# Desktop CNC engraving machine

**Who and why**
- Dealers in hobby tools resell it to hobbyists and school workshops, who make circuit boards, signs and small parts in wood and plastic. They want cutting and laser marking in one machine.
- 400 a year. It is a cheap product: price decides the sale.

**What it must do**
- Work over 150 x 100 x 50 mm.
- Mill at 8,000 rpm or more with 1/8 inch (3.175 mm) shank cutters, including 30 mm engraving bits, down to the table.
- Engrave with a 1 W laser.
- Feed at 800 mm/min across the table and 500 mm/min up and down.
- Take cutting forces of up to 20 N and stay within 0.1 mm.
- Carry work of 2 kg, and hold blocks up to 45 mm wide as delivered.
- Hold a 0.3 kg tool up when the power fails.
- Survive being driven against the end of any travel.

**Limits**
- At most 500 mm deep, 300 mm wide and 400 mm high in any position, with handles and leads but without the power supply, its lead and the USB lead.
- At most 8 kg.
- Indoors, in dust from wood and circuit boards.

**Connections**
- 12 V DC, 60 W, from a 230 V adapter. One switch cuts all drives.
- G-code from a PC over USB.

**Service**
- The owner can change tools and motors with ordinary hand tools.

**Making it**
- Our workshop mills, turns, routes, prints, cuts and bends sheet, and assembles. Suppliers offer extrusions, castings, mouldings, springs, plating, circuit boards and catalogue parts.

## Design

## What the cutter and the table ask for

The worst load is 20 N at the cutter's tip, in any direction. With the tip at the table, it acts 105 mm below the X screw. The gantry, carriage and tool together weigh about 3.9 kg (an estimate), so the Y rods carry some 38 N as well.

The table must hold a vise 107 mm long and still leave room for flat work. I make it 274 mm long and 160 mm wide, and this length decides the layout.

| Choice | Taken | Alternative | Why it loses |
|---|---|---|---|
| What moves along Y | Gantry, over a fixed table | Moving table | A 274 mm table with 150 mm of travel sweeps 424 mm, or 488 mm with the vise's wheel. That leaves 12 mm of the 500; the gantry leaves about 70 |
| X and Y drive | Tr8 screw, 4 mm lead | GT2 belt on 20 teeth | 2π·0.18/0.04 = 28 N of thrust, and 0.2 mm a full step against 0.02 |
| Z screw | 2 mm lead | 4 mm lead | The thread's slope is 4/(π·7) = 0.18, above greased friction of about 0.13, so only the nut's preload and the motor's detent would hold the tool up. With 2 mm it is 0.09, and the thread holds by itself |
| Y rods | 12 mm | 10 mm | Sag grows by (12/10)⁴ = 2.1 |
| Flat frame parts | Routed phenolic sheet | Moulded frame | 400 a year don't pay for moulds this large |

## A gantry that passes under its own table

The gantry closes into a ring round the table. Two side plates stand outside it, two foot beams pass beneath it, and a third beam joins the plates behind the carriage. The foot beams are 20 mm high and run 4 mm below the table. Bush blocks under them ride on two 12 mm rods, 110 mm apart.

The table lies on a ledge in each end plate. The ledges are cut in one set-up with the rod holes, so they set the table level with the rods. The table's screws sit in clearance holes and only clamp it between the plates.

The carriage is a box of five plates on two X rods, 57 mm apart. Inside it, the tool holder slides on two 8 mm rods. The Z motor hangs under the overhanging top plate and drives the screw by a 1:1 belt, which leaves the screw's upper end free for a hand knob.

## Thrust against need

All three axes use the same NEMA 17 stepper: 0.26 N m holding, of which I count on 0.18 in microsteps. The nut's preload takes 0.017.

- **X and Y:** 2π·0.163·0.58/0.004 = 148 N at the most, rated at 60 N. The cut needs 20 N, and the rest is for friction and acceleration.
- **Z:** 2π·0.163·0.41/0.002 = 210 N, or about 200 after the belt, rated at 80 N. Cut and tool need under 30 N.
- **Spindle:** the 12 V motor gives 0.02 N m, which is 0.02/0.00159 = 12.6 N at the rim of a 3.175 mm cutter. At its 0.03 N m peak it gives 19 N, so it bogs at about the load that the frame is built for. It needs a motor that sustains 20·0.00159 = 0.032 N m at 8,000 rpm; whether one that fits the holder's 36.3 mm bore can do this on 3.15 A has to be worked out.

Two flanged bearings locate each horizontal screw, held between the knob and a collar. A 20 N spring pushes a half nut away from each flange nut to take out the play. It only just matches the cutting force; a harder push opens the play again. The bushes' friction and, on Z, the holder's weight come on top of the cut, so the springs must be stronger.

## One clamp for two tools

The holder's two plates have a 36.3 mm bore for the spindle, with corners cut to a 33.4 mm square for the laser. One screw in each plate's front edge clamps either tool, and both take the same barrel plug.

The laser's diode gives about 1 W at 0.86 A. It turns some 4.5·0.86 − 1 = 2.9 W into heat, hence a finned sink with a fan. Diode and fan have plugs of different sizes, because the fan's 12 V would destroy the diode.

## Ends of travel without switches

The motors run open loop. Each axis therefore ends on a face that doesn't turn, so that a stalled screw can back off again. Y has 156 mm between its stops, X 102.5 and Z 62.5.

## What 400 a year allows

| Pieces | Material | Process, and what it asks |
|---|---|---|
| End, side, carriage and holder plates, controller plate | Phenolic laminate | Routed; rounded inside corners, flat shapes |
| Rails, table halves, beams | Aluminium 6063-T6 | T-slot profile, sawn; threads only in the cores |
| Y and X rods; Z rods | Hardened shaft steel | Ends turned to studs; Z rods cut and grooved |
| Bush and nut blocks | Aluminium 6061-T6 | Milled, anodised |
| Knobs, focus ring | Aluminium 6061-T6 | Turned, anodised |
| Collars; chuck, diode barrel | Stainless steel 303; brass C360 | Turned; the chuck's two bores in one chucking |
| Belt cover | PETG | Printed on its roof |
| Laser heat sink | Aluminium 6063-T6 | Finned extrusion, sawn and reamed |
| Nut springs; focus spring | Spring steel; stainless steel 304 | Coiled |
| Three boards | FR4 | Etched and soldered |

Motors, screws with nuts, ball bushes, bearings, couplers, pulleys, belt, vise, drivers, stop button and adapter are catalogue parts.

## Current and leads

The controller chops the tool's current to 3.15 A. With 1.35 A for the steppers and 0.1 A for the logic, that makes 4.6 A of the adapter's 5 A. A toggle switch in the 12 V line cuts all drives.

The Y motor's lead hangs in a free loop between clips on the bed and the gantry. The tool and Z leads share a spiral wrap that arches behind the belt cover. Motor and tool plugs are of different types.

## Let the rods set the line

1. Build the bed with its rods, blocks and Y screw, and close it with the front plate.
2. Only then screw the blocks to the foot beams, where rods and screw have put them. Lay the table in.
3. Build the holder and close the carriage round it. The X and Z bushes sit in slow epoxy, which sets while they ride on their rods.
4. Fit the left side plate, top beam and X rods, slide the carriage on, and close with the right side plate.
5. Add controller, spindle and vise. Cut the adapter's lead and wire the stop button into its plus core, then plug in and clip the leads.

For service, the X and Y motors come out with their couplers, which are 19 mm across and pass the 22.2 mm pilot holes. The Z motor has to drop 24 mm to free its shaft and edge back past the X bushes. So the cover, the motor's pulley, the top beam with the controller, and the back plate come off first.

## Check against the brief

| Target | Verdict |
|---|---|
| 150 x 100 x 50 mm | Met: 156 x 102.5 x 62.5; carriage 56 above the table |
| 30 mm bit reaches the table | Met by setting: the chuck stops 21 above it. Pushed home, 9 deep, the bit would just reach, with no room for tolerances. The manual has it set 2 out, so that 7 are held, still past the set screw, and 30 − 7 − 21 = 2 are left. A spindle clamped 2 lower would do as well: the upper clamp screw would then bear 5 below the can's end, of which only the last 1 is rounded |
| 8,000 rpm | Met by rating: 10,000 |
| 1 W laser | To be tested |
| 800 and 500 mm/min | Met by rating: 960 and 600 |
| 20 N cuts | Met by the axes' thrust; missed by the spindle, which sustains 12.6 N and peaks at 19 N |
| 0.1 mm | Missed at 20 N, see below; light cuts to be tested |
| 2 kg of work | Met: with a quarter of a solid bar's stiffness, one table half bends 0.02 mm under 40 N |
| 45 mm blocks | Met: vise opens 54 |
| 0.3 kg tool stays up | Met by the thread's slope; to be tested with vibration |
| Driven against its ends | To be tested |
| 500 x 300 x 400 mm | Met as modelled: about 430 x 269 x 340 with leads; to be worked out with the new carriage and the laser's enclosure |
| 8 kg | Met by estimate as modelled: 7.3 kg; the first machine has to be weighed. Missed with the open changes: thicker X rods make it about 7.8, without the larger carriage and spindle motor or any thicker Y rods, and the laser's enclosure 8.6, unless the buyer counts that hood apart |
| 12 V, 60 W; one switch | Met as modelled: 55 W at the most; to be worked out with the stronger spindle motor |
| G-code over USB | To be tested |
| Dust | To be tested once the controller has a cover: its board is bare, and copper dust can short it |
| Owner's service | Met for tools and the X and Y motors; Z motor to be tested |
| Low price | Not costed; the parts must be priced and the buyer asked for a target |

**Stiffness.** A 20 N push along Y loads the lower X rod with 10 + 20·105/57 = 47 N and the upper one with 27 N the other way. At mid-span they bend 0.07 and 0.04 mm (F·196³/48EI), which tilts the tip by about 0.22 mm. The Y rods also sag up to 19·270³/(48·210,000·1018) = 0.04 mm; at 10 mm thick they would sag 0.08. X rods of 12 mm would halve the tilt, which isn't enough. They must be 16 mm. Thicker X rods and their bushes add some 0.5 kg to the gantry, so each Y rod will carry 22 N instead of 19 and sag 0.042 mm. That gives 0.22/1.6⁴ + 0.042 = 0.08 mm, added straight although the two act at right angles. The 0.02 left must cover the Z rods, the plates and all play, and the table alone can bend by as much. So the Y rods must grow too, unless a full sum for the new carriage shows room; the result is to be tested under load.

The new X bushes are 28 mm across and 37 long, and would strike the tool holder, the Z motor and the bottom plate. The carriage must be laid out anew round them, deeper and higher but no wider, since X has only 2.5 mm of travel to spare.

**Other trade-offs.**
- The laser has no guard or interlock. Goggles of optical density 4 at 450 nm must come in the box, though the parts list lacks them so far; they let 0.1 mW of the 1 W through. It also needs an enclosure before it is sold, and opening the enclosure must cut the laser. Round the whole machine it takes 2·(0.43 + 0.27)·0.34 + 0.43·0.27 = 0.6 m² of sheet, which weighs 0.8 kg even in 0.5 mm aluminium and breaks the 8 kg. So it must be a separate hood within the size limits, and the buyer has to say whether its weight counts.
- No limit switches are fitted, only their socket. A latching stop button cuts the 12 V line ahead of the toggle switch. It sits in a box on the adapter's lead, which the owner screws to the bench in front of the machine. In the front plate the gantry's foot beam would hit it, and the laser's enclosure would cover it.
- Screws and rods are bare, so they need brushing and grease.
- The vise covers part of the working area until its two bolts are undone.
- The chuck is 12 mm across, which sinks both its set screws. At 9 mm one of them would stand 1 mm proud as it spins.
- Glued bushes are replaced together with their plates.

Six changes are still open and not in the model that follows: the stronger spindle motor, the 16 mm X rods with their new carriage (and thicker Y rods, unless its sum shows room), the stronger nut springs, the controller's cover, the goggles, and the laser's enclosure with its interlock. All six hold up its release.

design.py (build123d, millimetres) builds the pieces and their assembly, and ends with product, the parts list, where each made piece names the folder of its shop programs. Its other words: bodies: what moves as one, the first standing still; joins: how the copies of a body hold; joints: a tree, each at 0 in the pose drawn; stops: copies that meet at the end of a range; couples: gears, screws, belts and cables; cables: drawn only; order: each copy with the way it comes from, and how far; show: about six seconds of the product at work; beside: lies by the product; in_place: wound, tied or threaded where it sits; carries: the load of its use; yearly: how many are made in a year; spec: the ratings, loads, sizes and flows of such a product; drives: what moves each axis; tools: tool points with their payload; unit: two parts of one bought reducer or screw. Part 1 of 3:

FILE: design.py
"""Desktop engraver: fixed T-slot table, travelling gantry, spindle, vise and 1 W laser module.
x runs from the front plate's inner face to the rear, -y is the knob side of the gantry, z is up."""

import math
from functools import cache

from build123d import *


# ---- Fasteners and fits
CAP_HEAD = {3: (5.5, 3, 2.5), 4: (7, 4, 3), 5: (8.5, 5, 4)}  # ISO 4762: head diameter, height, key
BUTTON_HEAD = {3: (5.7, 1.65, 2), 4: (7.6, 2.2, 2.5)}  # ISO 7380
WASHER = {3: (3.2, 7, 0.5), 4: (4.3, 9, 0.8), 5: (5.3, 10, 1)}  # ISO 7089: bore, outside, thickness
NUT = {5: (8, 4.7), 6: (10, 3.2)}  # across flats, height: ISO 4032 M5, ISO 4035 M6
PITCH = {3: 0.5, 4: 0.7, 5: 0.8, 10: 1.5}
CLEAR = {3: 3.4, 4: 4.5, 5: 5.5}
TAP_RUN = 4  # pitches drilled beyond a blind thread
PRESS = 0.05  # interference of a flanged bearing in phenolic
BOND = 0.08  # play of a ball bush in phenolic, which epoxy fills
DOWEL, DOWEL_PRESS, DOWEL_SLIP, DOWEL_PILOT = (3, 10), 2.97, 3.02, 2.8  # ISO 2338; its holes in a plate's edge and in a cheek
LEAD_IN, BORE_EDGE = 0.5, 0.3  # chamfers of seats, and of small turned bores
INSIDE_R = 3.5  # inside corners of routed plates

# ---- T-slot profiles: 20 series, slot 6, core for M5
GRID = 20
SLOT_MOUTH, SLOT_LIP, SLOT_WIDE, SLOT_DEEP = 6.2, 1.6, 11, 6.1
PROFILE_WEB, PROFILE_WALL, PROFILE_R = 1.1, 1.6, 1.5  # webs and walls
PROFILE_CORE, PROFILE_THREAD = 4.2, 14

# ---- Bed; all phenolic sheet is bought sanded to 0.1 of its thickness
BED_L = 270
BED_HALF = 108
END_T = 8
END_H = 85
END_EAR_Y, END_EAR_Z = 106, 67
END_NOTCH_Y, END_NOTCH_Z = 99, 43
RAIL_Y = BED_HALF - GRID / 2
RAIL_SCREW_Z = (10, 30)
TABLE_Z = 86
TABLE_Y = 2 * GRID
REBATE, REBATE_PLAY, REBATE_R = 2, 0.3, 1.7  # in each end plate; its ledge sets both halves of the table level with the Y rods
TABLE_L = BED_L + 2 * REBATE
TABLE_SCREW_Y = (-70, -30, 30, 70)
Y_AXIS_Z = 28
Y_ROD_Y = 55

# ---- Guide rods and ball bushes
Y_ROD_D, X_ROD_D = 12, 10
ROD_STUD, ROD_THREAD = 16, 10  # M5 end: length, and threaded length
ROD_PILOT = 5.03  # reamed; the stud's plain neck locates the rod in it
Z_ROD_D, Z_ROD_SEAT = 8, 8.02
Z_ROD_SHORT, Z_ROD_GROOVE = 0.2, (6, 4)  # under each outer face; the groove takes the set screw and clears the cheek screw
BUSH = (10, 19, 29, 22, 1.3)  # LM10UU: bore, outside, length, span over the grooves, groove
Y_BUSH = (12, 21, 30, 23, 1.3)  # LM12UU
Z_BUSH = (8, 15, 45, 35, 1.1)  # LM8LUU

# ---- Gantry; places on the side plate count from its lower front corner
GANTRY_X, GANTRY_Z = 122, 42
PLATE_T = 10
SPAN = 2 * (BED_HALF - PLATE_T)
FOOT_BEAMS = (20, 84)
SIDE_FOOT, SIDE_TOE, SIDE_H, SIDE_W = 104, 21, 193, 134
SIDE_SLOPE, SIDE_TOP_R = 68, 10
SIDE_HEEL, SIDE_HEEL_R = (112, 43), 4
SIDE_BACK = (133, 171)  # the upright part of the rear edge
SIDE_PEAK = 100
X_AXIS = (85, 149)
X_ROD_PITCH = 57
TOP_BEAM = (126, 148)
MOTOR_SINK = (6.5, 3.5)  # counterbores of the X motor's screws
X_BEARING_SINK = (19, 2)  # the inner bearing and its collar stand back in the right side plate
X_STOP, X_STOP_AT, X_STOP_STUD, X_STOP_THREAD = 12, (10, -14), 5, 6  # a pillar that meets the right cheek 0.9 before the collar would
SIDE_CLIP = (106, 110)  # the supply lead's clip on the left side plate

# ---- Blocks under the foot beams
BLOCK_W, BLOCK_L, BLOCK_UNDER = 46, 36, 13
BUSH_BLOCK_L = 48  # the rear pair ends the travel against the rear plate
BLOCK_SEAT = GANTRY_Z - Y_AXIS_Z
BLOCK_SCREWS = ((-16, 8), (16, 28))  # across, along
BLOCK_SINK = (9.5, 8)
BLOCK_SHOULDER, BLOCK_BORE = 18, 21.03  # the bush slips in between shoulder and circlip
NUT_ROOM = 16  # in the nut block, for the half nut and its spring; it also passes over the collar
CIRCLIP_GROOVE, CIRCLIP_T, CIRCLIP_LAND = (22, 1.1), 1, 2  # DIN 472 21 x 1
BUSH_SEAT_L = Y_BUSH[2] + CIRCLIP_GROOVE[1] + CIRCLIP_LAND

# ---- Carriage; places count from the X screw's axis, rearward and upward
CARRIAGE_Y = 2
CARRIAGE_IN = 29  # half the room between the cheeks
CHEEK_FRONT, CHEEK_REAR, CHEEK_LOW, CHEEK_TOP = -33, 15, -49, 85
CHEEK_R = (3, 10)
CHEEK_SCREWS, CHEEK_DOWEL = (-25, -4), -12
CHEEK_PIN, PIN_HOLE = (11, 72), 2
COUPLER_WAY = 21
BACK_TOP, BACK_NOTCH_W, BACK_NOTCH_Z = 74, 51, 39  # notch for the Z motor
BACK_SCREWS = (-44, 59)
Z_SCREW_X, Z_ROD_X, Z_ROD_Y = -18, -26, 19
BELT_CENTRES = 40
Z_MOTOR_X = Z_SCREW_X + BELT_CENTRES
TOP_REAR, TOP_BULGE, TOP_R = 43, 3, 7
TOP_NOTCH = 15
TOP_WINDOW, TOP_WINDOW_D = (-4.5, 17), 8
BELT_TAKE_UP = 3
BOTTOM_REAR = CHEEK_REAR - 0.5
EDGE_THREAD, BACK_THREAD = 7.5, 12
Z_BEARING_SINK = (18.4, 1.3)  # the flange lies under the bottom plate's face, on which the holder stops

# ---- Tool holder; places count from the tool's axis
TOOL_X = -54
HOLDER_Z = 8  # its underside, above the X screw's axis
HOLDER_HALF, HOLDER_FRONT, HOLDER_BULGE, HOLDER_REAR = 28.5, -24, 4.5, 43.5
HOLDER_R = (8, 3)
POST_L, POST_AF = 25, 7
POST_X, POST_Y = (-19.5, 15), 22.5
TOOL_BORE, TOOL_SQUARE, TOOL_CORNER = 36.3, 33.4, 2.2  # the square takes the 33 mm laser module
HOLDER_PINS = (-24, 5)
SCREW_WAY = 11

# ---- Belt cover
COVER_R, COVER_H, COVER_WALL, COVER_EDGE = 16.5, 20.5, 2, 2
COVER_KNOB_HOLE = 27
COVER_NOTCH = (7.6, 6)  # width, height; it passes the head of a flange bearing's bolt
COVER_FOOT = (12, 5)
PEG_D, PEG_PLAY, PEG_L, PEG_Y = 3, 0.3, 3.6, 14.5
COVER_EAR, COVER_SCREW_X = (7, 10), 42.5  # the ear behind the cover and its screw

# ---- Knobs, collars, chuck
KNOB_D, KNOB_L, KNOB_EDGE = 25, 17, 0.8
KNOB_HUB = (10.5, 1)  # bears on the bearing's inner ring
KNOB_RINGS, KNOB_RING_PITCH, KNOB_GROOVE = 7, 2, (0.6, 0.4)
KNOB_BORE_L, KNOB_SCREW = 13, 5
X_KNOB_TURN = 30  # its set screw, rearward from upright
Z_KNOB_RECESS, Z_KNOB_BORE_L, Z_KNOB_SCREW = (17, 8), 15, 12  # it reaches over the pulley's hub
COLLAR_D, COLLAR_L, COLLAR_HUB = 14, 5, (10.5, 0.5)
CHUCK_D, CHUCK_L, CHUCK_SCREWS = 12, 26, (4.5, 20)  # wide enough to sink both set screws
CHUCK_GRIP = 9  # of a cutter that is pushed home
SHANK = 3.175  # 1/8 inch cutter shanks

# ---- Bought drive parts
MOTOR_S, MOTOR_L, MOTOR_CAPS, MOTOR_CORNER = 42.3, 34, (8, 9), 4.5  # NEMA 17
MOTOR_HOLES, MOTOR_THREAD, MOTOR_PILOT = 31, 4.5, (22, 2)
MOTOR_SHAFT, MOTOR_SHAFT_L, MOTOR_FLAT, MOTOR_FLAT_L = 5, 24, 2, 15
MOTOR_LEAD = 28.6  # where the lead leaves, behind the flange
PILOT_BORE = 22.2
SCREW_D, SCREW_PITCH, SCREW_DEPTH, SCREW_FLANK = 8, 2, 1, 15  # Tr8
Y_SCREW, X_SCREW, Z_SCREW = (270, 232, 4, 12), (200, 160, 4, 12), (165, 116, 2, 6)  # length, threaded length, lead, plain end
Z_SCREW_END = -45  # below the X screw's axis
NUT_FLANGE, NUT_BARREL, NUT_STUB, NUT_CIRCLE = (22, 3.5), (10.2, 10), 1.5, 16  # T8 flange nut
NUT_SEAT, NUT_THREAD = 10.3, 6
NUT_SLOT, HALF_NUT_COLLAR, HALF_NUT_GAP, TANG_PLAY = (3, 4), (14, 4), 1.5, 0.1  # the half nut's tangs slide in the barrel's slots
NUT_SPRING_D, NUT_SPRING_WIRE, NUT_SPRING_L, NUT_SPRING_FREE, NUT_SPRING_COILS = 12.6, 1, 10, 19.5, 3  # 20 N
COUPLER_D, COUPLER_L, COUPLER_HUB, COUPLER_GAP, COUPLER_GRIP = 19, 25, 8, 13, 11
CREST_PLAY = 0.03  # of a bearing on a rolled screw's crests
BEARING_D, BEARING_W, BEARING_RING, BEARING_FLANGE = 16, 5, 10.6, (18, 1.1)  # F688ZZ
UNIT_BOLTS, UNIT_W, UNIT_EAR, UNIT_T, UNIT_BOSS = 37, 27, 11, 4.5, (24, 8)  # KFL08
UNIT_RING, UNIT_RING_Z = 12, (1, 12)  # its collar stands above the boss
PULLEY_TEETH, PULLEY_OD, PULLEY_D, PULLEY_HUB, PULLEY_FACE, PULLEY_FLANGE = 20, 12.22, 16, 7, 7, 1  # GT2
PULLEY_L = PULLEY_HUB + PULLEY_FACE + 2 * PULLEY_FLANGE
BELT_PITCH, BELT_W, BELT_BACK, BELT_LAND, BELT_TOOTH = 2, 6, 0.38, 0.25, (0.55, 0.7)  # GT2
SPINDLE_D, SPINDLE_L, SPINDLE_BOSS = 36, 57, (13, 4)  # 555 motor
SPINDLE_SHAFT, SPINDLE_SHAFT_L = 5, 26
SPINDLE_DROP = 10  # its face below the holder
SPINDLE_TABS, SPINDLE_REAR_BOSS = 14, (12, 1)  # the tabs from the axis
BOARD_REST = (24, 13, 4)  # nylon spacer between the can and its board; the socket's legs stay 1 clear of the boss
CHUCK_GAP = SPINDLE_SHAFT_L + CHUCK_GRIP - CHUCK_L

# ---- Boards and plugs
BOARD_T = 1.6
SPINDLE_BOARD_D = 37
CAPACITOR, CAPACITOR_AT = (6, 17, 13), (-11.5, 0)
TOOL_SOCKET, TOOL_SOCKET_AT = (10, 14), (2, 0)
BARREL = (5.5, 9.5)  # DC plug 5.5 x 2.5
PLUG_BODY, PLUG_TAIL = (10, 20), 14
CARRIER_Y, CARRIER_T, CARRIER_R = (-19, 98), 6, 4
CARRIER_Z = (142, 210)  # it ends level with the carriage, 56 over the table, clear of the working area
CARRIER_SCREW_Y = (12, 62)
CONTROLLER, CONTROLLER_AT, CONTROLLER_HOLES = (90, 72), (37, 178), ((-41, 41), (-32, 28))
STANDOFF_L, STANDOFF_AF, BOARD_HOLE = 6, 5.5, 3.2
SOCKETS = {"Z": (-30, 29), "Y": (-8, 29), "X": (14, 29), "tool": (30, 30)}  # on the controller
SOCKET_PITCH, SOCKET_W, SOCKET_H, PLUG_H = 2.5, 5.8, 7, 10  # JST XH
TOOL_PITCH, TOOL_WAFER, TOOL_PIN, TOOL_PIN_HOLE, TOOL_PLUG_H = 3.96, (7.9, 8.5, 3.2), (1.14, 7.7), 1.7, 16.5  # JST VH
SOCKET_OFFSET = 0.5  # the pins from a socket's middle
DRIVER, DRIVER_Y, DRIVER_ROWS, DRIVER_PINS, DRIVER_CHIP = (20.3, 15.2), 15, 12.7, 8, (5, 1)  # A4988 module
STRIP_PITCH, STRIP_H, HEADER_H, HEADER_PIN = 2.54, 8.5, 2.5, (0.64, 6)  # its socket strips and pins
DRIVER_SINK, DRIVER_FINS, DRIVER_FIN = (9, 5), 5, (0.8, 3.7)
USB, USB_Y, USB_MOUTH = (9.2, 7.7, 4), -14, (6, 6.9, 3.1)  # mini-B
CLIP_W, CLIP_T, CLIP_GAP, CLIP_BEND, CLIP_HOLE, CLIP_REACH, CLIP_END = 10, 1.2, 0.2, 1, 4.4, 8, 5  # nylon P-clips
LEAD_D, WRAP_D = 4, 7
WRAP_CLIP_Y, LEAD_CLIP_Y, USB_CLIP_Y, REAR_CLIP = 40, 84, -75, (52, 58)  # their screws on the top beam and in the rear plate
JACK, JACK_AT, JACK_AXIS = (14.5, 9, 11), (45, 6), 6.5
JACK_LEGS, JACK_SLOT = ((-13.7, 0, 90), (-7.7, 0, 90), (-10.7, 4.7, 0)), (3, 1)  # DC-005: from its mouth, sideways, turn
SWITCH_AT, SWITCH_BODY, SWITCH_NECK = (90, 158), (8, 13, 10), (6, 10)
SWITCH_PADS, WIRE_WAY = ((38, -26), (32, -26)), 3  # on the controller, and the wires' holes in its plate
ADAPTER, ADAPTER_AT = (115, 50, 32), (255, 147)
STOP_BOX, STOP_AT = (72, 68, 52), (-100, 130)  # on the bench in front of the machine
STOP_NECK, STOP_HEAD = (22, 14), (40, 12)

# ---- Vise, a bought moulding; places count from the front of the body's bed and from the table
VISE_X = 22
VISE_Y = -10  # over the nearest pair of T-slots, where it can be bolted down
VISE_L, VISE_W, VISE_BED, VISE_H = 89, 60, 21, 38
FIXED_JAW, VISE_LEDGE, VISE_SLOPE, VISE_EDGE = (72, 86), 9, 2.5, 1
VISE_CHANNEL = 15
VISE_RECESS, VISE_RECESS_END = (23, 10), 1
VISE_SLOTS, VISE_SLOT_Y, VISE_SLOT_L = (19, 52), 20, 8
VISE_POCKET, VISE_SLOT_W, POCKET_EDGE = (15, 11.5), 6, 0.8
HEAVY_WASHER = (12, 4.3, 1.6)  # DIN 7349 M4
VISE_AXIS = 28
VISE_NOSE = (18, 18)  # the low end that carries the post: length, height
VISE_POST = (13, 20)
VISE_GROOVE = (2, 1.5)  # across the nose, at the foot of the bed
JAW_X, JAW_L, JAW_EDGE, JAW_BOSS = 32, 18, 5.5, (12, 2)
TONGUE_L, TONGUE_R, JAW_PLAY = 16, 4, 0.1
KEEPER_W, KEEPER_T = 22, 5  # the foot under the bed
JOURNAL_D, JOURNAL_L, JOURNAL_COLLAR = 6, 14, (8, 4)
VISE_SCREW_D, VISE_SCREW_L, VISE_THREAD_L, SCREW_END = 10, 84, 72, 0.8  # M10
WHEEL_D, WHEEL_T, WHEEL_HUB, WHEEL_EDGE = 42, 8, (18, 4), 1.2
WHEEL_SEAT, WHEEL_FLAT = 10, 4  # moulded round the screw's flatted end
WHEEL_FLUTES, WHEEL_FLUTE_R, WHEEL_FLUTE_DEEP = 12, 4, 1.5
VISE_PEG_D, VISE_PEG_H, VISE_PEG_WAIST, VISE_PEG_RIM = 13, 11, 11, 1.5
VISE_PEG_Y, JAW_PEG_X, FIXED_PEG_X, VISE_PEG_THREAD = 8.5, 11, 79, 10
PEG_SPIGOT, PEG_SEAT = (8.9, 3.8), (9, 4)
SUNK_HEAD = 6.7  # the pegs' countersunk screws

# ---- Laser module; lengths count from the heat sink's front face
LASER_AT = (216, -256)
SINK_S, SINK_L, SINK_R = 33, 55, 0.5
SINK_GROOVES, SINK_PITCH, SINK_GROOVE = 6, 3.2, (1.8, 4.5)
SINK_BORE, SINK_THREAD, SINK_SCREW = 16, 9, 15
BARREL_D, BARREL_L = 15.96, 26
FOCUS_D, FOCUS_PITCH, FOCUS_THREAD, FOCUS_ROOM = 9, 0.5, 13, 16  # M9 x 0.5 lens thread
APERTURE, DIODE_D, DIODE_AT, DIODE_SEAT, DIODE_WAY = 4, 5.6, 18, (5.56, 2), 7  # TO-18 diode
RING_D, RING_L, RING_EDGE, RING_GAP, RING_STEM, RING_BORE = 18, 9, 1, 2, 12, 5
RING_RELIEF, STEM_EDGE = (8, 1.5), 0.4
LENS_D, LENS_EDGE, LENS_BULGE, LENS_SEAT = 6, 2, 0.7, (6.1, 2.5)
SPRING_D, SPRING_WIRE, SPRING_FREE, SPRING_COILS = 8, 0.6, 11, 3
SPRING_L = FOCUS_ROOM + RING_GAP - RING_STEM
FAN_S, FAN_T, FAN_HOLES, FAN_BORE, FAN_HUB, FAN_BLADES = 30, 10, 24, 27.6, 16, 7
SPACER = (6, 3)
LASER_BOARD_S = 32
LASER_BOARD_Z = SINK_L + 2 * SPACER[1] + FAN_T
LASER_PADS, PAD_PITCH = (-13.5, 0), 2.54  # the supply lead's two holes
LASER_PLUGS = {"diode": (0, -12.5, 0), "fan": (12.5, 0, 90)}  # place and turn
WIRE_PITCH, WIRE_SOCKET, WIRE_PLUG_H = {"diode": 2, "fan": 1.5}, {"diode": (5.9, 4.5, 6), "fan": (4.5, 3.5, 4.5)}, {"diode": 8, "fan": 5.6}  # JST PH and JST ZH, so that the two leads can't be swapped
LASER_SOCKET, LASER_SOCKET_AT = (11, 22), (160, -202)

# At the bottom of Z a 30 mm engraving bit that is pushed home reaches the table, and a 38 mm cutter 8 under it.
Y_RANGE, X_RANGE, Z_RANGE = (-122, 34), (-49, 53.5), (-47, 15.5)

# ---- Places in the machine
AXIS_X, AXIS_Z = GANTRY_X + X_AXIS[0], GANTRY_Z + X_AXIS[1]
BEAM_X, BEAM_Z = GANTRY_X + TOP_BEAM[0], GANTRY_Z + TOP_BEAM[1]
CARRIAGE_OUT = CARRIAGE_IN + PLATE_T
HOLDER_H = 2 * PLATE_T + POST_L
SPINDLE_X, SPINDLE_Z = AXIS_X + TOOL_X, AXIS_Z + HOLDER_Z - SPINDLE_DROP
CHUCK_Z = SPINDLE_Z - CHUCK_GAP - CHUCK_L
SPINDLE_BOARD_Z = SPINDLE_Z + SPINDLE_L + BOARD_REST[2]
CARRIER_X = BEAM_X + GRID / 2
CONTROLLER_X = CARRIER_X + CARRIER_T + STANDOFF_L

LOW = (Align.CENTER, Align.CENTER, Align.MIN)
HIGH = (Align.CENTER, Align.CENTER, Align.MAX)
SIDES = (-1, 1)
FRONT, REAR, RIGHT, LEFT, DOWN, UP = (-1, 0, 0), (1, 0, 0), (0, -1, 0), (0, 1, 0), (0, 0, -1), (0, 0, 1)
X_KNOB_WAY = (math.sin(math.radians(X_KNOB_TURN)), 0, math.cos(math.radians(X_KNOB_TURN)))


def facing(at, way, x=None):
    """A place at a point, with its z axis along way."""
    return Location(Plane(at, x_dir=x, z_dir=way))


def square(pitch, x=0, y=0):
    return [(x + i * pitch / 2, y + j * pitch / 2) for i in SIDES for j in SIDES]


def corners(sketch, *points):
    return [sketch.vertices().sort_by_distance(point)[0] for point in points]


def nut_holes(count, x=0, y=0):
    """The screws of a T8 flange nut: two on the y axis, then the front and the rear one."""
    r = NUT_CIRCLE / 2
    return [(x, y - r), (x, y + r), (x - r, y), (x + r, y)][:count]


def drilled(d, depth):
    return depth + TAP_RUN * PITCH[d]


@cache
def blind_thread(d, depth):
    """The room of a blind tapped hole whose mouth is at the origin; it runs to -z."""
    with BuildPart() as hole:
        Cylinder(d / 2, depth, align=HIGH)
        Cylinder((d - PITCH[d]) / 2, drilled(d, depth), align=HIGH)
    return hole.part


@cache
def seat(d, depth, edge=LEAD_IN, both_ends=False):
    """The room of a bore with a lead-in whose mouth is at the origin; it runs to -z."""
    with BuildPart() as bore:
        Cylinder(d / 2, depth, align=HIGH)
        Cone(d / 2, d / 2 + edge, edge, align=HIGH)
        if both_ends:
            with Locations((0, 0, -depth)):
                Cone(d / 2 + edge, d / 2, edge, align=LOW)
    return bore.part


@cache
def dowel_hole(d, depth):
    """The room of a blind reamed hole whose mouth is at the origin; it runs to -z."""
    with BuildPart() as hole:
        Cylinder(d / 2, depth, align=HIGH)
        Cylinder(DOWEL_PILOT / 2, depth + 0.5, align=HIGH)
    return hole.part


# ======== Profiles

def profile_section(cells):
    half, floor = GRID / 2, GRID / 2 - SLOT_DEEP
    slot = [(SLOT_MOUTH / 2, half), (SLOT_MOUTH / 2, half - SLOT_LIP), (SLOT_WIDE / 2, half - SLOT_LIP), (SLOT_WIDE / 2, SLOT_WIDE / 2 + PROFILE_WEB), (floor - PROFILE_WEB, floor)]
    neck = half - SLOT_WIDE / 2 - PROFILE_WALL
    void = [(half - floor, floor - PROFILE_WEB), (neck, half - neck - PROFILE_WEB), (neck, half - PROFILE_WALL)]
    void += [(-x, y) for x, y in void[::-1]]
    end = (cells - 1) * half
    with BuildSketch() as section:
        RectangleRounded(cells * GRID, GRID, PROFILE_R)
        for turn, places in ((0, GridLocations(GRID, 0, cells, 1)), (180, GridLocations(GRID, 0, cells, 1)), (90, Locations((-end, 0))), (270, Locations((end, 0)))):
            with places:
                Polygon(*slot[::-1], *[(-x, y) for x, y in slot], rotation=turn, align=None, mode=Mode.SUBTRACT)
        with GridLocations(GRID, 0, cells - 1, 1):
            Polygon(*void, *[(-x, -y) for x, y in void], align=None, mode=Mode.SUBTRACT)
        with GridLocations(GRID, 0, cells, 1):
            Circle(PROFILE_CORE / 2, mode=Mode.SUBTRACT)
    return section.sketch


def profile(cells, length, tapped):
    section = profile_section(cells)
    with BuildPart() as bar:
        extrude(section, amount=length)
        with Locations(*[(x, 0, z) for x in tapped for z in (0, length - PROFILE_THREAD)]):
            Cylinder(5 / 2, PROFILE_THREAD, align=LOW, mode=Mode.SUBTRACT)
    return bar.part


BOTH_CORES = (-GRID / 2, GRID / 2)
TABLE_CORES = tuple(y - TABLE_Y for y in TABLE_SCREW_Y if y > 0)


def make_base_rail():
    return profile(2, BED_L, BOTH_CORES)


def make_table_profile():
    return profile(4, TABLE_L, TABLE_CORES)


def make_cross_beam():
    return profile(2, SPAN, BOTH_CORES)


# ======== Bed

RAIL_HOLES = [(s * RAIL_Y, z) for s in SIDES for z in RAIL_SCREW_Z]
TABLE_HOLES = [(y, TABLE_Z - GRID / 2) for y in TABLE_SCREW_Y]
Y_ROD_HOLES = [(s * Y_ROD_Y, Y_AXIS_Z) for s in SIDES]
Y_MOTOR_HOLES = square(MOTOR_HOLES, 0, Y_AXIS_Z)
REAR_CLIP_HOLE = (-REAR_CLIP[0], REAR_CLIP[1])


def table_rebate():
    """Its ledge carries the table; it runs out at the plate's top."""
    with BuildSketch() as outline:
        with Locations((0, TABLE_Z - GRID)):
            RectangleRounded(4 * TABLE_Y + 2 * REBATE_PLAY, GRID + 2 * INSIDE_R, REBATE_R, align=(Align.CENTER, Align.MIN))
    return outline.sketch


def end_plate():
    """Its inner face is the upper one."""
    ear, rebate = END_H - END_EAR_Z, table_rebate()
    with BuildPart() as plate:
        with BuildSketch() as outline:
            with BuildLine():
                Polyline((0, 0), (BED_HALF, 0), (BED_HALF, END_NOTCH_Z), (END_NOTCH_Y, END_NOTCH_Z), (END_NOTCH_Y, END_EAR_Z), (END_EAR_Y, END_EAR_Z))
                RadiusArc((END_EAR_Y, END_EAR_Z), (END_EAR_Y - ear, END_H), -ear)
                Line((END_EAR_Y - ear, END_H), (0, END_H))
                mirror(about=Plane.YZ)
            make_face()
            fillet(corners(outline, *[(s * END_NOTCH_Y, z) for s in SIDES for z in (END_NOTCH_Z, END_EAR_Z)]), INSIDE_R)
            with Locations(*RAIL_HOLES, *TABLE_HOLES):
                Circle(CLEAR[5] / 2, mode=Mode.SUBTRACT)
            with Locations(*Y_ROD_HOLES):
                Circle(ROD_PILOT / 2, mode=Mode.SUBTRACT)
        extrude(amount=END_T)
        with BuildSketch(Plane.XY.offset(END_T)):
            add(rebate)
        extrude(amount=-REBATE, mode=Mode.SUBTRACT)
    return plate.part


def make_front_plate():
    blank, bore = end_plate(), seat(BEARING_D - PRESS, END_T, both_ends=True)
    with BuildPart() as plate:
        add(blank)
        with Locations((0, Y_AXIS_Z, END_T)):
            add(bore, mode=Mode.SUBTRACT)
    return plate.part


def make_rear_plate():
    blank, pilot = end_plate(), seat(PILOT_BORE, END_T, both_ends=True)
    with BuildPart() as plate:
        add(blank)
        with Locations((0, Y_AXIS_Z, END_T)):
            add(pilot, mode=Mode.SUBTRACT)  # NEMA 17 face
        with Locations(*Y_MOTOR_HOLES):
            Hole(CLEAR[3] / 2)
        with Locations(REAR_CLIP_HOLE):
            Hole(4 / 2)
    return plate.part


def guide_rod(d, length):
    """A ground shaft whose shoulders lie on z = 0 and z = length, with an M5 stud on each end."""
    with BuildPart() as rod:
        Cylinder(d / 2, length, align=LOW)
        chamfer(rod.edges().filter_by(GeomType.CIRCLE), LEAD_IN)
        with Locations((0, 0, -ROD_STUD)):
            Cylinder(5 / 2, length + 2 * ROD_STUD, align=LOW)
        ends = rod.edges().filter_by(GeomType.CIRCLE).group_by(Axis.Z)
        chamfer(ends[0] + ends[-1], LEAD_IN)
    return rod.part


def make_y_rod():
    return guide_rod(Y_ROD_D, BED_L)


def make_x_rod():
    return guide_rod(X_ROD_D, SPAN)


Z_ROD_L = CHEEK_TOP - CHEEK_LOW - 2 * Z_ROD_SHORT
Z_GROOVE_AT = PLATE_T / 2 - Z_ROD_SHORT


def make_z_rod():
    with BuildPart() as rod:
        Cylinder(Z_ROD_D / 2, Z_ROD_L, align=LOW)
        chamfer(rod.edges().filter_by(GeomType.CIRCLE), LEAD_IN)
        with Locations((0, 0, Z_GROOVE_AT), (0, 0, Z_ROD_L - Z_GROOVE_AT)):
            Cylinder(Z_ROD_D, Z_ROD_GROOVE[1], mode=Mode.SUBTRACT)
            Cylinder(Z_ROD_GROOVE[0] / 2, Z_ROD_GROOVE[1])
    return rod.part


# ======== Gantry

FOOT_HOLES = [(x + core, GRID / 2) for x in FOOT_BEAMS for core in BOTH_CORES]
BEAM_HOLES = [(TOP_BEAM[0], TOP_BEAM[1] + core) for core in BOTH_CORES]
X_ROD_HOLES = [(X_AXIS[0], X_AXIS[1] + s * X_ROD_PITCH / 2) for s in SIDES]
X_MOTOR_HOLES = square(MOTOR_HOLES, *X_AXIS)
X_STOP_HOLE = (X_AXIS[0] + X_STOP_AT[0], X_AXIS[1] + X_STOP_AT[1])


def side_plate():
    brow = ((SIDE_H - SIDE_TOE) / math.tan(math.radians(SIDE_SLOPE)), SIDE_H)
    ankle = (SIDE_FOOT, SIDE_HEEL[1])
    with BuildPart() as plate:
        with BuildSketch() as outline:
            Polygon((0, 0), (SIDE_FOOT, 0), ankle, SIDE_HEEL, (SIDE_W, SIDE_BACK[0]), (SIDE_W, SIDE_BACK[1]), (SIDE_PEAK, SIDE_H), brow, (0, SIDE_TOE), align=None)
            fillet(corners(outline, brow), SIDE_TOP_R)
            fillet(corners(outline, SIDE_HEEL), SIDE_HEEL_R)
            fillet(corners(outline, ankle), INSIDE_R)
            with Locations(*FOOT_HOLES, *BEAM_HOLES):
                Circle(CLEAR[5] / 2, mode=Mode.SUBTRACT)
            with Locations(*X_ROD_HOLES):
                Circle(ROD_PILOT / 2, mode=Mode.SUBTRACT)
        extrude(amount=PLATE_T)
    return plate.part


def make_right_side_plate():
    blank, bore, thread = side_plate(), seat(BEARING_D - PRESS, PLATE_T - X_BEARING_SINK[1], both_ends=True), blind_thread(3, X_STOP_THREAD)
    with BuildPart() as plate:
        add(blank)
        with Locations((*X_AXIS, PLATE_T)):
            add(bore, mode=Mode.SUBTRACT)
        with Locations(X_AXIS):
            Cylinder(X_BEARING_SINK[0] / 2, X_BEARING_SINK[1], align=LOW, mode=Mode.SUBTRACT)
        with Locations(facing((*X_STOP_HOLE, 0), DOWN)):
            add(thread, mode=Mode.SUBTRACT)
    return plate.part


def make_left_side_plate():
    blank, pilot = side_plate(), seat(PILOT_BORE, PLATE_T, both_ends=True)
    with BuildPart() as plate:
        add(blank)
        with Locations((*X_AXIS, PLATE_T)):
            add(pilot, mode=Mode.SUBTRACT)  # NEMA 17 face
        with Locations(*[(*at, PLATE_T) for at in X_MOTOR_HOLES]):
            CounterBoreHole(CLEAR[3] / 2, MOTOR_SINK[0] / 2, MOTOR_SINK[1])
        with Locations(SIDE_CLIP):
            Hole(4 / 2)
    return plate.part


def block(length):
    """A block along z round the origin, whose seat faces +y."""
    with BuildPart() as body:
        with BuildSketch():
            with Locations((0, -BLOCK_UNDER)):
                Rectangle(BLOCK_W, BLOCK_UNDER + BLOCK_SEAT, align=(Align.CENTER, Align.MIN))
        extrude(amount=length)
        with Locations(*[facing((x, -BLOCK_UNDER, z), RIGHT) for x, z in BLOCK_SCREWS]):
            CounterBoreHole(CLEAR[4] / 2, BLOCK_SINK[0] / 2, BLOCK_SINK[1])
    return body.part


def make_bush_block():
    blank, bore = block(BUSH_BLOCK_L), seat(BLOCK_BORE, BUSH_SEAT_L)
    with BuildPart() as body:
        add(blank)
        Hole(BLOCK_SHOULDER / 2)
        with Locations((0, 0, BUSH_BLOCK_L)):
            add(bore, mode=Mode.SUBTRACT)
        with Locations((0, 0, BUSH_BLOCK_L - CIRCLIP_LAND)):
            Cylinder(CIRCLIP_GROOVE[0] / 2, CIRCLIP_GROOVE[1], align=HIGH, mode=Mode.SUBTRACT)
    return body.part


def make_nut_block():
    blank, bore, thread = block(BLOCK_L), seat(NUT_SEAT, BLOCK_L), blind_thread(3, NUT_THREAD)
    with BuildPart() as body:
        add(blank)
        with Locations((0, 0, BLOCK_L)):
            add(bore, mode=Mode.SUBTRACT)
            with Locations(*nut_holes(2)):
                add(thread, mode=Mode.SUBTRACT)
        Cylinder(NUT_ROOM / 2, BLOCK_L - NUT_BARREL[1], align=LOW, mode=Mode.SUBTRACT)
    return body.part


CARRIER_HOLES = [(y - CONTROLLER_AT[0], BEAM_Z + core - CONTROLLER_AT[1]) for y in CARRIER_SCREW_Y for core in BOTH_CORES]
STANDOFF_HOLES = [(x, y) for x in CONTROLLER_HOLES[0] for y in CONTROLLER_HOLES[1]]
SWITCH_HOLE = (SWITCH_AT[0] - CONTROLLER_AT[0], SWITCH_AT[1] - CONTROLLER_AT[1])
SWITCH_HOLE_D = SWITCH_NECK[0] + 0.3


def make_controller_plate():
    with BuildPart() as plate:
        with BuildSketch():
            with Locations((CARRIER_Y[0] - CONTROLLER_AT[0], CARRIER_Z[0] - CONTROLLER_AT[1])):
                RectangleRounded(CARRIER_Y[1] - CARRIER_Y[0], CARRIER_Z[1] - CARRIER_Z[0], CARRIER_R, align=Align.MIN)
        extrude(amount=CARRIER_T)
        with Locations(*CARRIER_HOLES):
            Hole(CLEAR[4] / 2)
        with Locations(*STANDOFF_HOLES):
            Hole(3 / 2)
        with Locations(SWITCH_HOLE):
            Hole(SWITCH_HOLE_D / 2)
        with Locations(*SWITCH_PADS):
            Hole(WIRE_WAY / 2)
    return plate.part


# ======== Carriage

DECK_Z = (CHEEK_LOW + PLATE_T / 2, CHEEK_TOP - PLATE_T / 2)
CHEEK_HOLES = [(x, z) for z in DECK_Z for x in CHEEK_SCREWS]
CHEEK_DOWELS, CHEEK_DOWEL_DEEP = [(CHEEK_DOWEL, z) for z in DECK_Z], DOWEL[1] / 2 + 1
CHEEK_BUSHES = [(0, s * X_ROD_PITCH / 2) for s in SIDES]
BACK_HOLES = [(s * (CARRIAGE_IN + PLATE_T / 2), z) for s in SIDES for z in BACK_SCREWS]
Z_ROD_HOLES = [(Z_ROD_X, s * Z_ROD_Y) for s in SIDES]
UNIT_HOLES = [(Z_SCREW_X, s * UNIT_BOLTS / 2) for s in SIDES]
Z_MOTOR_HOLES = square(MOTOR_HOLES, Z_MOTOR_X, 0)
TOP_WINDOWS = [(TOP_WINDOW[0], s * TOP_WINDOW[1]) for s in SIDES]
PEG_HOLES = [(Z_MOTOR_X, s * PEG_Y) for s in SIDES]
COVER_HOLE = (COVER_SCREW_X, 0)


def cheek(inner_z, inward):
    """inner_z, inward: where the face toward the top and the bottom plate lies, and the way it looks."""
    bore, thread, dowel = seat(BUSH[1] + BOND, PLATE_T), blind_thread(3, BACK_THREAD), dowel_hole(DOWEL_SLIP, CHEEK_DOWEL_DEEP)
    with BuildPart() as plate:
        with BuildSketch() as outline:
            with Locations((CHEEK_FRONT, CHEEK_LOW)):
                Rectangle(CHEEK_REAR - CHEEK_FRONT, CHEEK_TOP - CHEEK_LOW, align=Align.MIN)
            fillet(corners(outline, (CHEEK_FRONT, CHEEK_TOP)), CHEEK_R[0])
            fillet(corners(outline, (CHEEK_REAR, CHEEK_TOP)), CHEEK_R[1])
            with Locations(*CHEEK_HOLES):
                Circle(CLEAR[3] / 2, mode=Mode.SUBTRACT)
            with Locations(CHEEK_PIN):
                Circle(PIN_HOLE / 2, mode=Mode.SUBTRACT)
        extrude(amount=PLATE_T)
        with Locations(*[(*at, PLATE_T) for at in CHEEK_BUSHES]):
            add(bore, mode=Mode.SUBTRACT)
        with Locations(*[facing((CHEEK_REAR, z, PLATE_T / 2), REAR) for z in BACK_SCREWS]):
            add(thread, mode=Mode.SUBTRACT)
        with Locations(*[facing((*at, inner_z), inward) for at in CHEEK_DOWELS]):
            add(dowel, mode=Mode.SUBTRACT)
    return plate.part


def make_right_cheek():
    blank, bore = cheek(0, DOWN), seat(NUT_SEAT, PLATE_T)
    with BuildPart() as plate:
        add(blank)
        with Locations((0, 0, PLATE_T)):
            add(bore, mode=Mode.SUBTRACT)
        with Locations(*nut_holes(4)):
            Hole(3 / 2)
    return plate.part


def make_left_cheek():
    blank = cheek(PLATE_T, UP)
    with BuildPart() as plate:
        add(blank)
        Hole(COUPLER_WAY / 2)
    return plate.part


def make_back_plate():
    with BuildPart() as plate:
        with BuildSketch() as outline:
            with Locations((0, CHEEK_LOW)):
                Rectangle(2 * CARRIAGE_OUT, BACK_TOP - CHEEK_LOW, align=(Align.CENTER, Align.MIN))
            with Locations((0, BACK_NOTCH_Z)):
                RectangleRounded(BACK_NOTCH_W, BACK_TOP, INSIDE_R, align=(Align.CENTER, Align.MIN), mode=Mode.SUBTRACT)
            with Locations(*BACK_HOLES):
                Circle(CLEAR[3] / 2, mode=Mode.SUBTRACT)
        extrude(amount=PLATE_T)
    return plate.part


def deck(outline):
    """What the top and the bottom plate share: seats and set screws for the Z rods, threads and dowels for the cheeks.
    The front threads run through into the rods' seats, which are bored after them."""
    rod_seat, thread, dowel = seat(Z_ROD_SEAT, PLATE_T, both_ends=True), blind_thread(3, EDGE_THREAD), dowel_hole(DOWEL_PRESS, DOWEL[1] / 2)
    in_edges = lambda x: [facing((x, s * CARRIAGE_IN, PLATE_T / 2), (0, s, 0)) for s in SIDES]
    with BuildPart() as plate:
        extrude(outline, amount=PLATE_T)
        with Locations(*[(*at, PLATE_T) for at in Z_ROD_HOLES]):
            add(rod_seat, mode=Mode.SUBTRACT)
        with Locations(*[facing((CHEEK_FRONT, y, PLATE_T / 2), FRONT) for _, y in Z_ROD_HOLES]):
            Cylinder(3 / 2, Z_ROD_X - CHEEK_FRONT, align=HIGH, mode=Mode.SUBTRACT)
        with Locations(*in_edges(CHEEK_SCREWS[0])):
            Cylinder(3 / 2, CARRIAGE_IN - Z_ROD_Y, align=HIGH, mode=Mode.SUBTRACT)
        with Locations(*in_edges(CHEEK_SCREWS[1])):
            add(thread, mode=Mode.SUBTRACT)
        with Locations(*in_edges(CHEEK_DOWEL)):
            add(dowel, mode=Mode.SUBTRACT)
    return plate.part


def make_bottom_plate():
    with BuildSketch() as outline:
        with Locations((CHEEK_FRONT, 0)):
            Rectangle(BOTTOM_REAR - CHEEK_FRONT, 2 * CARRIAGE_IN, align=(Align.MIN, Align.CENTER))
    blank, bore = deck(outline.sketch), seat(BEARING_D - PRESS, PLATE_T)
    with BuildPart() as plate:
        add(blank)
        with Locations((Z_SCREW_X, 0, PLATE_T)):
            Cylinder(Z_BEARING_SINK[0] / 2, Z_BEARING_SINK[1], align=HIGH, mode=Mode.SUBTRACT)
            with Locations((0, 0, -Z_BEARING_SINK[1])):
                add(bore, mode=Mode.SUBTRACT)
    return plate.part


def make_top_plate():
    with BuildSketch() as outline:
        with BuildLine():
            Polyline((TOP_REAR, CARRIAGE_IN), (CHEEK_FRONT, CARRIAGE_IN), (CHEEK_FRONT, -CARRIAGE_IN), (TOP_REAR, -CARRIAGE_IN))
            ThreePointArc((TOP_REAR, -CARRIAGE_IN), (TOP_REAR + TOP_BULGE, 0), (TOP_REAR, CARRIAGE_IN))
        make_face()
        fillet(corners(outline, *[(TOP_REAR, s * CARRIAGE_IN) for s in SIDES]), TOP_R)
        SlotCenterPoint((CHEEK_FRONT, 0), (Z_SCREW_X, 0), TOP_NOTCH, mode=Mode.SUBTRACT)
        with Locations((Z_MOTOR_X, 0)):
            SlotCenterToCenter(BELT_TAKE_UP, PILOT_BORE, mode=Mode.SUBTRACT)  # NEMA 17 face, which slides to tighten the belt
        with Locations(*Z_MOTOR_HOLES):
            SlotCenterToCenter(BELT_TAKE_UP, CLEAR[3], mode=Mode.SUBTRACT)
        with Locations(*TOP_WINDOWS):
            Circle(TOP_WINDOW_D / 2, mode=Mode.SUBTRACT)
    blank = deck(outline.sketch)
    with BuildPart() as plate:
        add(blank)
        with Locations(*UNIT_HOLES):
            Hole(4 / 2)
        with Locations(*PEG_HOLES):
            Hole(PEG_D / 2)
        with Locations(COVER_HOLE):
            Hole(3 / 2)
    return plate.part


def make_belt_cover():
    """Open below; its rim lies on z = 0, the Z screw's axis on the origin."""
    middle, rear = (BELT_CENTRES / 2, 0), BELT_CENTRES + COVER_R
    with BuildPart() as cover:
        with BuildSketch():
            with Locations(middle):
                SlotCenterToCenter(BELT_CENTRES, 2 * COVER_R)
        extrude(amount=COVER_H)
        chamfer(cover.edges().group_by(Axis.Z)[-1], COVER_EDGE)
        with BuildSketch():
            with Locations(middle):
                SlotCenterToCenter(BELT_CENTRES, 2 * (COVER_R - COVER_WALL))
        extrude(amount=COVER_H - COVER_WALL - COVER_EDGE / 2, mode=Mode.SUBTRACT)
        Hole(COVER_KNOB_HOLE / 2)
        Box(COVER_NOTCH[0], UNIT_BOLTS, COVER_NOTCH[1], align=LOW, mode=Mode.SUBTRACT)  # square through both side walls
        with BuildSketch(Plane.XY.offset(-UNIT_T)):  # three feet stand on the top plate
            with Locations(*[(BELT_CENTRES - COVER_FOOT[0] / 4, s * (COVER_R - COVER_FOOT[1] / 2)) for s in SIDES]):
                Rectangle(*COVER_FOOT)
            with Locations((rear, 0)):
                Rectangle(2 * COVER_FOOT[1], COVER_FOOT[0])
            with Locations(middle):
                SlotCenterToCenter(BELT_CENTRES, 2 * COVER_R, mode=Mode.INTERSECT)
        extrude(amount=UNIT_T + COVER_H - COVER_EDGE)
        with BuildSketch(Plane.XY.offset(-UNIT_T)) as ear:
            with Locations((rear + COVER_EAR[0], 0)):
                Rectangle(COVER_EAR[0] + COVER_WALL, COVER_EAR[1], align=(Align.MAX, Align.CENTER))
            fillet(ear.vertices().group_by(Axis.X)[-1], COVER_EDGE)
            with Locations((COVER_SCREW_X - Z_SCREW_X, 0)):
                Circle(CLEAR[3] / 2, mode=Mode.SUBTRACT)
        extrude(amount=UNIT_T)
        with Locations(*[(BELT_CENTRES, s * PEG_Y, -UNIT_T) for s in SIDES]):
            Cylinder((PEG_D - PEG_PLAY) / 2, PEG_L, align=HIGH)
        chamfer(cover.edges().group_by(Axis.Z)[0], LEAD_IN)
    return cover.part


# ======== Tool holder

POST_HOLES = [(x, s * POST_Y) for x in POST_X for s in SIDES]
HOLDER_BUSHES = [(x - TOOL_X, y) for x, y in Z_ROD_HOLES]
HOLDER_PIN_HOLES = [(HOLDER_PINS[0], s * HOLDER_PINS[1]) for s in SIDES]
HOLDER_SCREW = (Z_SCREW_X - TOOL_X, 0)
HOLDER_NOSE = HOLDER_FRONT - HOLDER_BULGE


def holder_plate():
    bore = seat(Z_BUSH[1] + BOND, PLATE_T, both_ends=True)
    with BuildPart() as plate:
        with BuildSketch() as outline:
            with BuildLine():
                Polyline((HOLDER_FRONT, -HOLDER_HALF), (HOLDER_REAR, -HOLDER_HALF), (HOLDER_REAR, HOLDER_HALF), (HOLDER_FRONT, HOLDER_HALF))
                ThreePointArc((HOLDER_FRONT, HOLDER_HALF), (HOLDER_NOSE, 0), (HOLDER_FRONT, -HOLDER_HALF))
            make_face()
            fillet(corners(outline, *[(HOLDER_FRONT, s * HOLDER_HALF) for s in SIDES]), HOLDER_R[0])
            fillet(corners(outline, *[(HOLDER_REAR, s * HOLDER_HALF) for s in SIDES]), HOLDER_R[1])
            Circle(TOOL_BORE / 2, mode=Mode.SUBTRACT)
            Rectangle(TOOL_SQUARE, TOOL_SQUARE, mode=Mode.SUBTRACT)
            with Locations(*square(TOOL_SQUARE - TOOL_CORNER)):  # reliefs for the laser's corners
                Circle(TOOL_CORNER, mode=Mode.SUBTRACT)
            with Locations(*POST_HOLES):
                Circle(CLEAR[4] / 2, mode=Mode.SUBTRACT)
            with Locations(*HOLDER_PIN_HOLES):
                Circle(PIN_HOLE / 2, mode=Mode.SUBTRACT)
        extrude(amount=PLATE_T)
        with Locations(*[(*at, PLATE_T) for at in HOLDER_BUSHES]):
            add(bore, mode=Mode.SUBTRACT)
        with Locations(facing((HOLDER_NOSE, 0, PLATE_T / 2), FRONT)):  # the clamp screw's thread
            Cylinder(3 / 2, -HOLDER_NOSE, align=HIGH, mode=Mode.SUBTRACT)
    return plate.part


def make_upper_holder_plate():
    blank = holder_plate()
    with BuildPart() as plate:
        add(blank)
        with Locations(HOLDER_SCREW):
            Hole(NUT_SEAT / 2)
        with Locations(*nut_holes(3, *HOLDER_SCREW)):
            Hole(3 / 2)
    return plate.part


def make_lower_holder_plate():
    blank = holder_plate()
    with BuildPart() as plate:
        add(blank)
        with Locations(HOLDER_SCREW):
            Hole(SCREW_WAY / 2)
    return plate.part


def make_chuck():
    shaft_bore, cutter_bore = seat(SPINDLE_SHAFT, CHUCK_L - CHUCK_GRIP, BORE_EDGE), seat(SHANK, CHUCK_GRIP, BORE_EDGE)
    with BuildPart() as chuck:
        Cylinder(CHUCK_D / 2, CHUCK_L, align=LOW)
        chamfer(chuck.edges().filter_by(GeomType.CIRCLE), LEAD_IN)
        with Locations((0, 0, CHUCK_L)):
            add(shaft_bore, mode=Mode.SUBTRACT)
        with Locations(facing((0, 0, 0), DOWN)):
            add(cutter_bore, mode=Mode.SUBTRACT)
        with Locations(*[facing((0, 0, z), REAR) for z in CHUCK_SCREWS]):
            Cylinder(3 / 2, CHUCK_D, align=LOW, mode=Mode.SUBTRACT)
    return chuck.part


# ======== Knobs, collars and nut springs

KNOB_RING_Z = [KNOB_L / 2 + (k - (KNOB_RINGS - 1) / 2) * KNOB_RING_PITCH for k in range(KNOB_RINGS)]


def knob(bore_l, screw_z):
    """A knurled knob with ring grooves, whose back lies on z = 0."""
    with BuildPart() as body:
        Cylinder(KNOB_D / 2, KNOB_L, align=LOW)
        chamfer(body.edges().filter_by(GeomType.CIRCLE), KNOB_EDGE)
        with BuildSketch(Plane.XZ):
            with Locations(*[(KNOB_D / 2, z) for z in KNOB_RING_Z]):
                Rectangle(2 * KNOB_GROOVE[1], KNOB_GROOVE[0])
        revolve(axis=Axis.Z, mode=Mode.SUBTRACT)
        Cylinder(SCREW_D / 2, bore_l, align=LOW, mode=Mode.SUBTRACT)
        with Locations(facing((0, 0, screw_z), REAR)):
            Cylinder(4 / 2, KNOB_D, align=LOW, mode=Mode.SUBTRACT)
    return body.part


def make_knob():
    blank, mouth = knob(KNOB_BORE_L, KNOB_SCREW), seat(SCREW_D, KNOB_HUB[1], BORE_EDGE)
    with BuildPart() as body:
        add(blank)
        Cylinder(KNOB_HUB[0] / 2, KNOB_HUB[1], align=HIGH)
        with Locations(facing((0, 0, -KNOB_HUB[1]), DOWN)):
            add(mouth, mode=Mode.SUBTRACT)
    return body.part


def make_z_knob():
    blank, mouth = knob(Z_KNOB_BORE_L, Z_KNOB_SCREW), seat(SCREW_D, 2 * BORE_EDGE, BORE_EDGE)
    with BuildPart() as body:
        add(blank)
        Cylinder(Z_KNOB_RECESS[0] / 2, Z_KNOB_RECESS[1], align=LOW, mode=Mode.SUBTRACT)
        with Locations(facing((0, 0, Z_KNOB_RECESS[1]), DOWN)):
            add(mouth, mode=Mode.SUBTRACT)
    return body.part


def make_collar():
    bore = seat(SCREW_D, COLLAR_L + COLLAR_HUB[1], BORE_EDGE, both_ends=True)
    with BuildPart() as collar:
        Cylinder(COLLAR_D / 2, COLLAR_L, align=LOW)
        Cylinder(COLLAR_HUB[0] / 2, COLLAR_HUB[1], align=HIGH)
        with Locations((0, 0, COLLAR_L)):
            add(bore, mode=Mode.SUBTRACT)
        with Locations(facing((0, 0, COLLAR_L / 2), REAR)):
            Cylinder(3 / 2, COLLAR_D, align=LOW, mode=Mode.SUBTRACT)
    return collar.part


def make_nut_spring():
    return sleeve(NUT_SPRING_D, NUT_SPRING_D - 2 * NUT_SPRING_WIRE, NUT_SPRING_L)


# ======== Boards

def make_controller_board():
    with BuildPart() as board:
        with BuildSketch():
            Rectangle(*CONTROLLER)
            with Locations(JACK_AT), Locations(*[Location((x, y), turn) for x, y, turn in JACK_LEGS]):
                SlotOverall(*JACK_SLOT, mode=Mode.SUBTRACT)
            with Locations(SOCKETS["tool"]), Locations((0, SOCKET_OFFSET)), GridLocations(TOOL_PITCH, 0, 2, 1):
                Circle(TOOL_PIN_HOLE / 2, mode=Mode.SUBTRACT)
        extrude(amount=BOARD_T)
        with Locations(*STANDOFF_HOLES):
            Hole(BOARD_HOLE / 2)
    return board.part


TAB_HOLES, TAB_HOLE_D = [(0, s * SPINDLE_TABS) for s in SIDES], 3


def make_spindle_board():
    with BuildPart() as board:
        Cylinder(SPINDLE_BOARD_D / 2, BOARD_T, align=LOW)
        with Locations(*TAB_HOLES):
            Hole(TAB_HOLE_D / 2)
    return board.part


def make_laser_board():
    with BuildPart() as board:
        Box(LASER_BOARD_S, LASER_BOARD_S, BOARD_T, align=LOW)
        with Locations(*square(FAN_HOLES)):
            Hole(BOARD_HOLE / 2)
    return board.part


# ======== Vise, bought as a unit

VISE_SLOT_AT = [(x, s * VISE_SLOT_Y) for x in VISE_SLOTS for s in SIDES]
TONGUE_Z = VISE_RECESS[1] - JAW_PLAY

VISE_WAYS = [(FIXED_JAW[0] + 2 * VISE_RECESS_END, *VISE_RECESS), (FIXED_JAW[0], VISE_CHANNEL, VISE_BED)]  # for foot and tongue: length, width, height


def peg_hole():
    """The room of a peg's spigot and screw; its mouth is at the origin."""
    thread = blind_thread(3, VISE_PEG_THREAD)
    with BuildPart() as hole:
        add(thread)
        Cylinder(PEG_SEAT[0] / 2, PEG_SEAT[1], align=HIGH)
    return hole.part


def make_vise_body():
    peg_room, front = peg_hole(), -VISE_NOSE[0]
    with BuildPart() as body:
        with BuildSketch(Plane.YZ.offset(front)) as nose:
            Rectangle(VISE_W, VISE_NOSE[1], align=(Align.CENTER, Align.MIN))
            Rectangle(VISE_POST[1], VISE_AXIS, align=(Align.CENTER, Align.MIN))
            with Locations((0, VISE_AXIS)):
                Circle(VISE_POST[1] / 2)
            fillet(nose.vertices().filter_by(lambda corner: abs(corner.Y - VISE_NOSE[1]) < 0.01 and abs(corner.X) < VISE_POST[1]), INSIDE_R)
        extrude(amount=VISE_NOSE[0])
        with Locations((front + VISE_POST[0], 0, VISE_BED)):
            Box(VISE_L, VISE_W, VISE_H, align=(Align.MIN, Align.CENTER, Align.MIN), mode=Mode.SUBTRACT)
        with Locations(facing((front, 0, VISE_AXIS), FRONT)):
            Hole(VISE_SCREW_D / 2)
        with BuildSketch(Plane.XZ):
            Polygon((0, 0), (VISE_L, 0), (VISE_L, VISE_LEDGE), (FIXED_JAW[1] + VISE_SLOPE, VISE_LEDGE), (FIXED_JAW[1], VISE_H), (FIXED_JAW[0], VISE_H), (FIXED_JAW[0], VISE_BED), (0, VISE_BED), align=None)
        extrude(amount=VISE_W / 2, both=True)
        sides = body.edges().filter_by(lambda edge: edge.center().Z > VISE_LEDGE + 1 and abs(abs(edge.center().Y) - VISE_W / 2) < 0.01)
        fillet(sides.filter_by(lambda edge: edge.center().X > FIXED_JAW[0] + 1), VISE_EDGE)
        with Locations((0, 0, VISE_NOSE[1])):
            Box(VISE_GROOVE[0], VISE_W, VISE_GROOVE[1], align=(Align.MAX, Align.CENTER, Align.MAX), mode=Mode.SUBTRACT)
        for length, width, height in VISE_WAYS:
            with BuildSketch():
                with Locations((FIXED_JAW[0] / 2, 0)):
                    RectangleRounded(length, width, INSIDE_R)
            extrude(amount=height, mode=Mode.SUBTRACT)
        for width, depth in (VISE_POCKET, (VISE_SLOT_W, VISE_BED)):
            with BuildSketch(Plane.XY.offset(VISE_BED)):
                with Locations(*VISE_SLOT_AT):
                    SlotCenterToCenter(VISE_SLOT_L, width)
            extrude(amount=-depth, mode=Mode.SUBTRACT)
        rims = body.edges().filter_by_position(Axis.Z, VISE_BED, VISE_BED).filter_by_position(Axis.X, 1, FIXED_JAW[0] - 1)
        fillet(rims.filter_by(lambda edge: VISE_CHANNEL / 2 + 1 < abs(edge.center().Y) < VISE_W / 2 - 1), POCKET_EDGE)
        with Locations(*[(FIXED_PEG_X, s * VISE_PEG_Y, VISE_H) for s in SIDES]):
            add(peg_room, mode=Mode.SUBTRACT)
    return body.part


def make_vise_jaw():
    """Its front face lies on x = 0; heights count from the table."""
    peg_room = peg_hole()
    with BuildPart() as jaw:
        with Locations((0, 0, VISE_BED)):
            Box(JAW_L, VISE_W, VISE_H - VISE_BED, align=(Align.MIN, Align.CENTER, Align.MIN))
        chamfer(jaw.edges().filter_by(Axis.Y).group_by(Axis.Z)[-1].sort_by(Axis.X)[0], JAW_EDGE)
        fillet(jaw.edges().filter_by(lambda edge: edge.center().Z > VISE_BED + 1 and abs(edge.center().Y) > 1), VISE_EDGE)
        with BuildSketch(Plane.XY.offset(TONGUE_Z)):
            RectangleRounded(TONGUE_L, VISE_CHANNEL - 2 * JAW_PLAY, TONGUE_R, align=(Align.MIN, Align.CENTER))
        extrude(amount=VISE_BED - TONGUE_Z)
        with BuildSketch(Plane.XY.offset(TONGUE_Z)):
            RectangleRounded(TONGUE_L, KEEPER_W, TONGUE_R, align=(Align.MIN, Align.CENTER))
        extrude(amount=-KEEPER_T)
        with Locations(facing((-JAW_BOSS[1], 0, VISE_AXIS), REAR)):
            Cylinder(JAW_BOSS[0] / 2, JAW_BOSS[1], align=LOW)
            Cylinder(JOURNAL_D / 2 + JAW_PLAY, JOURNAL_L - JAW_PLAY, align=LOW, mode=Mode.SUBTRACT)
            with Locations((0, 0, JOURNAL_L - JAW_PLAY)):  # the journal's collar draws the jaw back
                Cylinder(JOURNAL_COLLAR[0] / 2 + JAW_PLAY, JOURNAL_COLLAR[1] + JAW_PLAY, align=HIGH, mode=Mode.SUBTRACT)
        with Locations(*[(JAW_PEG_X, s * VISE_PEG_Y, VISE_H) for s in SIDES]):
            add(peg_room, mode=Mode.SUBTRACT)
    return jaw.part


SHOULDER_X = -JAW_BOSS[1] - JAW_PLAY


def make_vise_screw():
    """The thread's shoulder lies on z = 0, the journal above it; the lower end has a flat."""
    with BuildPart() as screw:
        Cylinder(VISE_SCREW_D / 2, VISE_SCREW_L, align=HIGH)
        chamfer(screw.edges().filter_by(GeomType.CIRCLE), SCREW_END)
        Cylinder(JOURNAL_D / 2, JOURNAL_L, align=LOW)
        with Locations((0, 0, JOURNAL_L)):
            Cylinder(JOURNAL_COLLAR[0] / 2, JOURNAL_COLLAR[1], align=HIGH)
        with Locations((WHEEL_FLAT, 0, -VISE_SCREW_L)):
            Box(VISE_SCREW_D, VISE_SCREW_D, WHEEL_SEAT, align=(Align.MIN, Align.CENTER, Align.MIN), mode=Mode.SUBTRACT)
    return screw.part
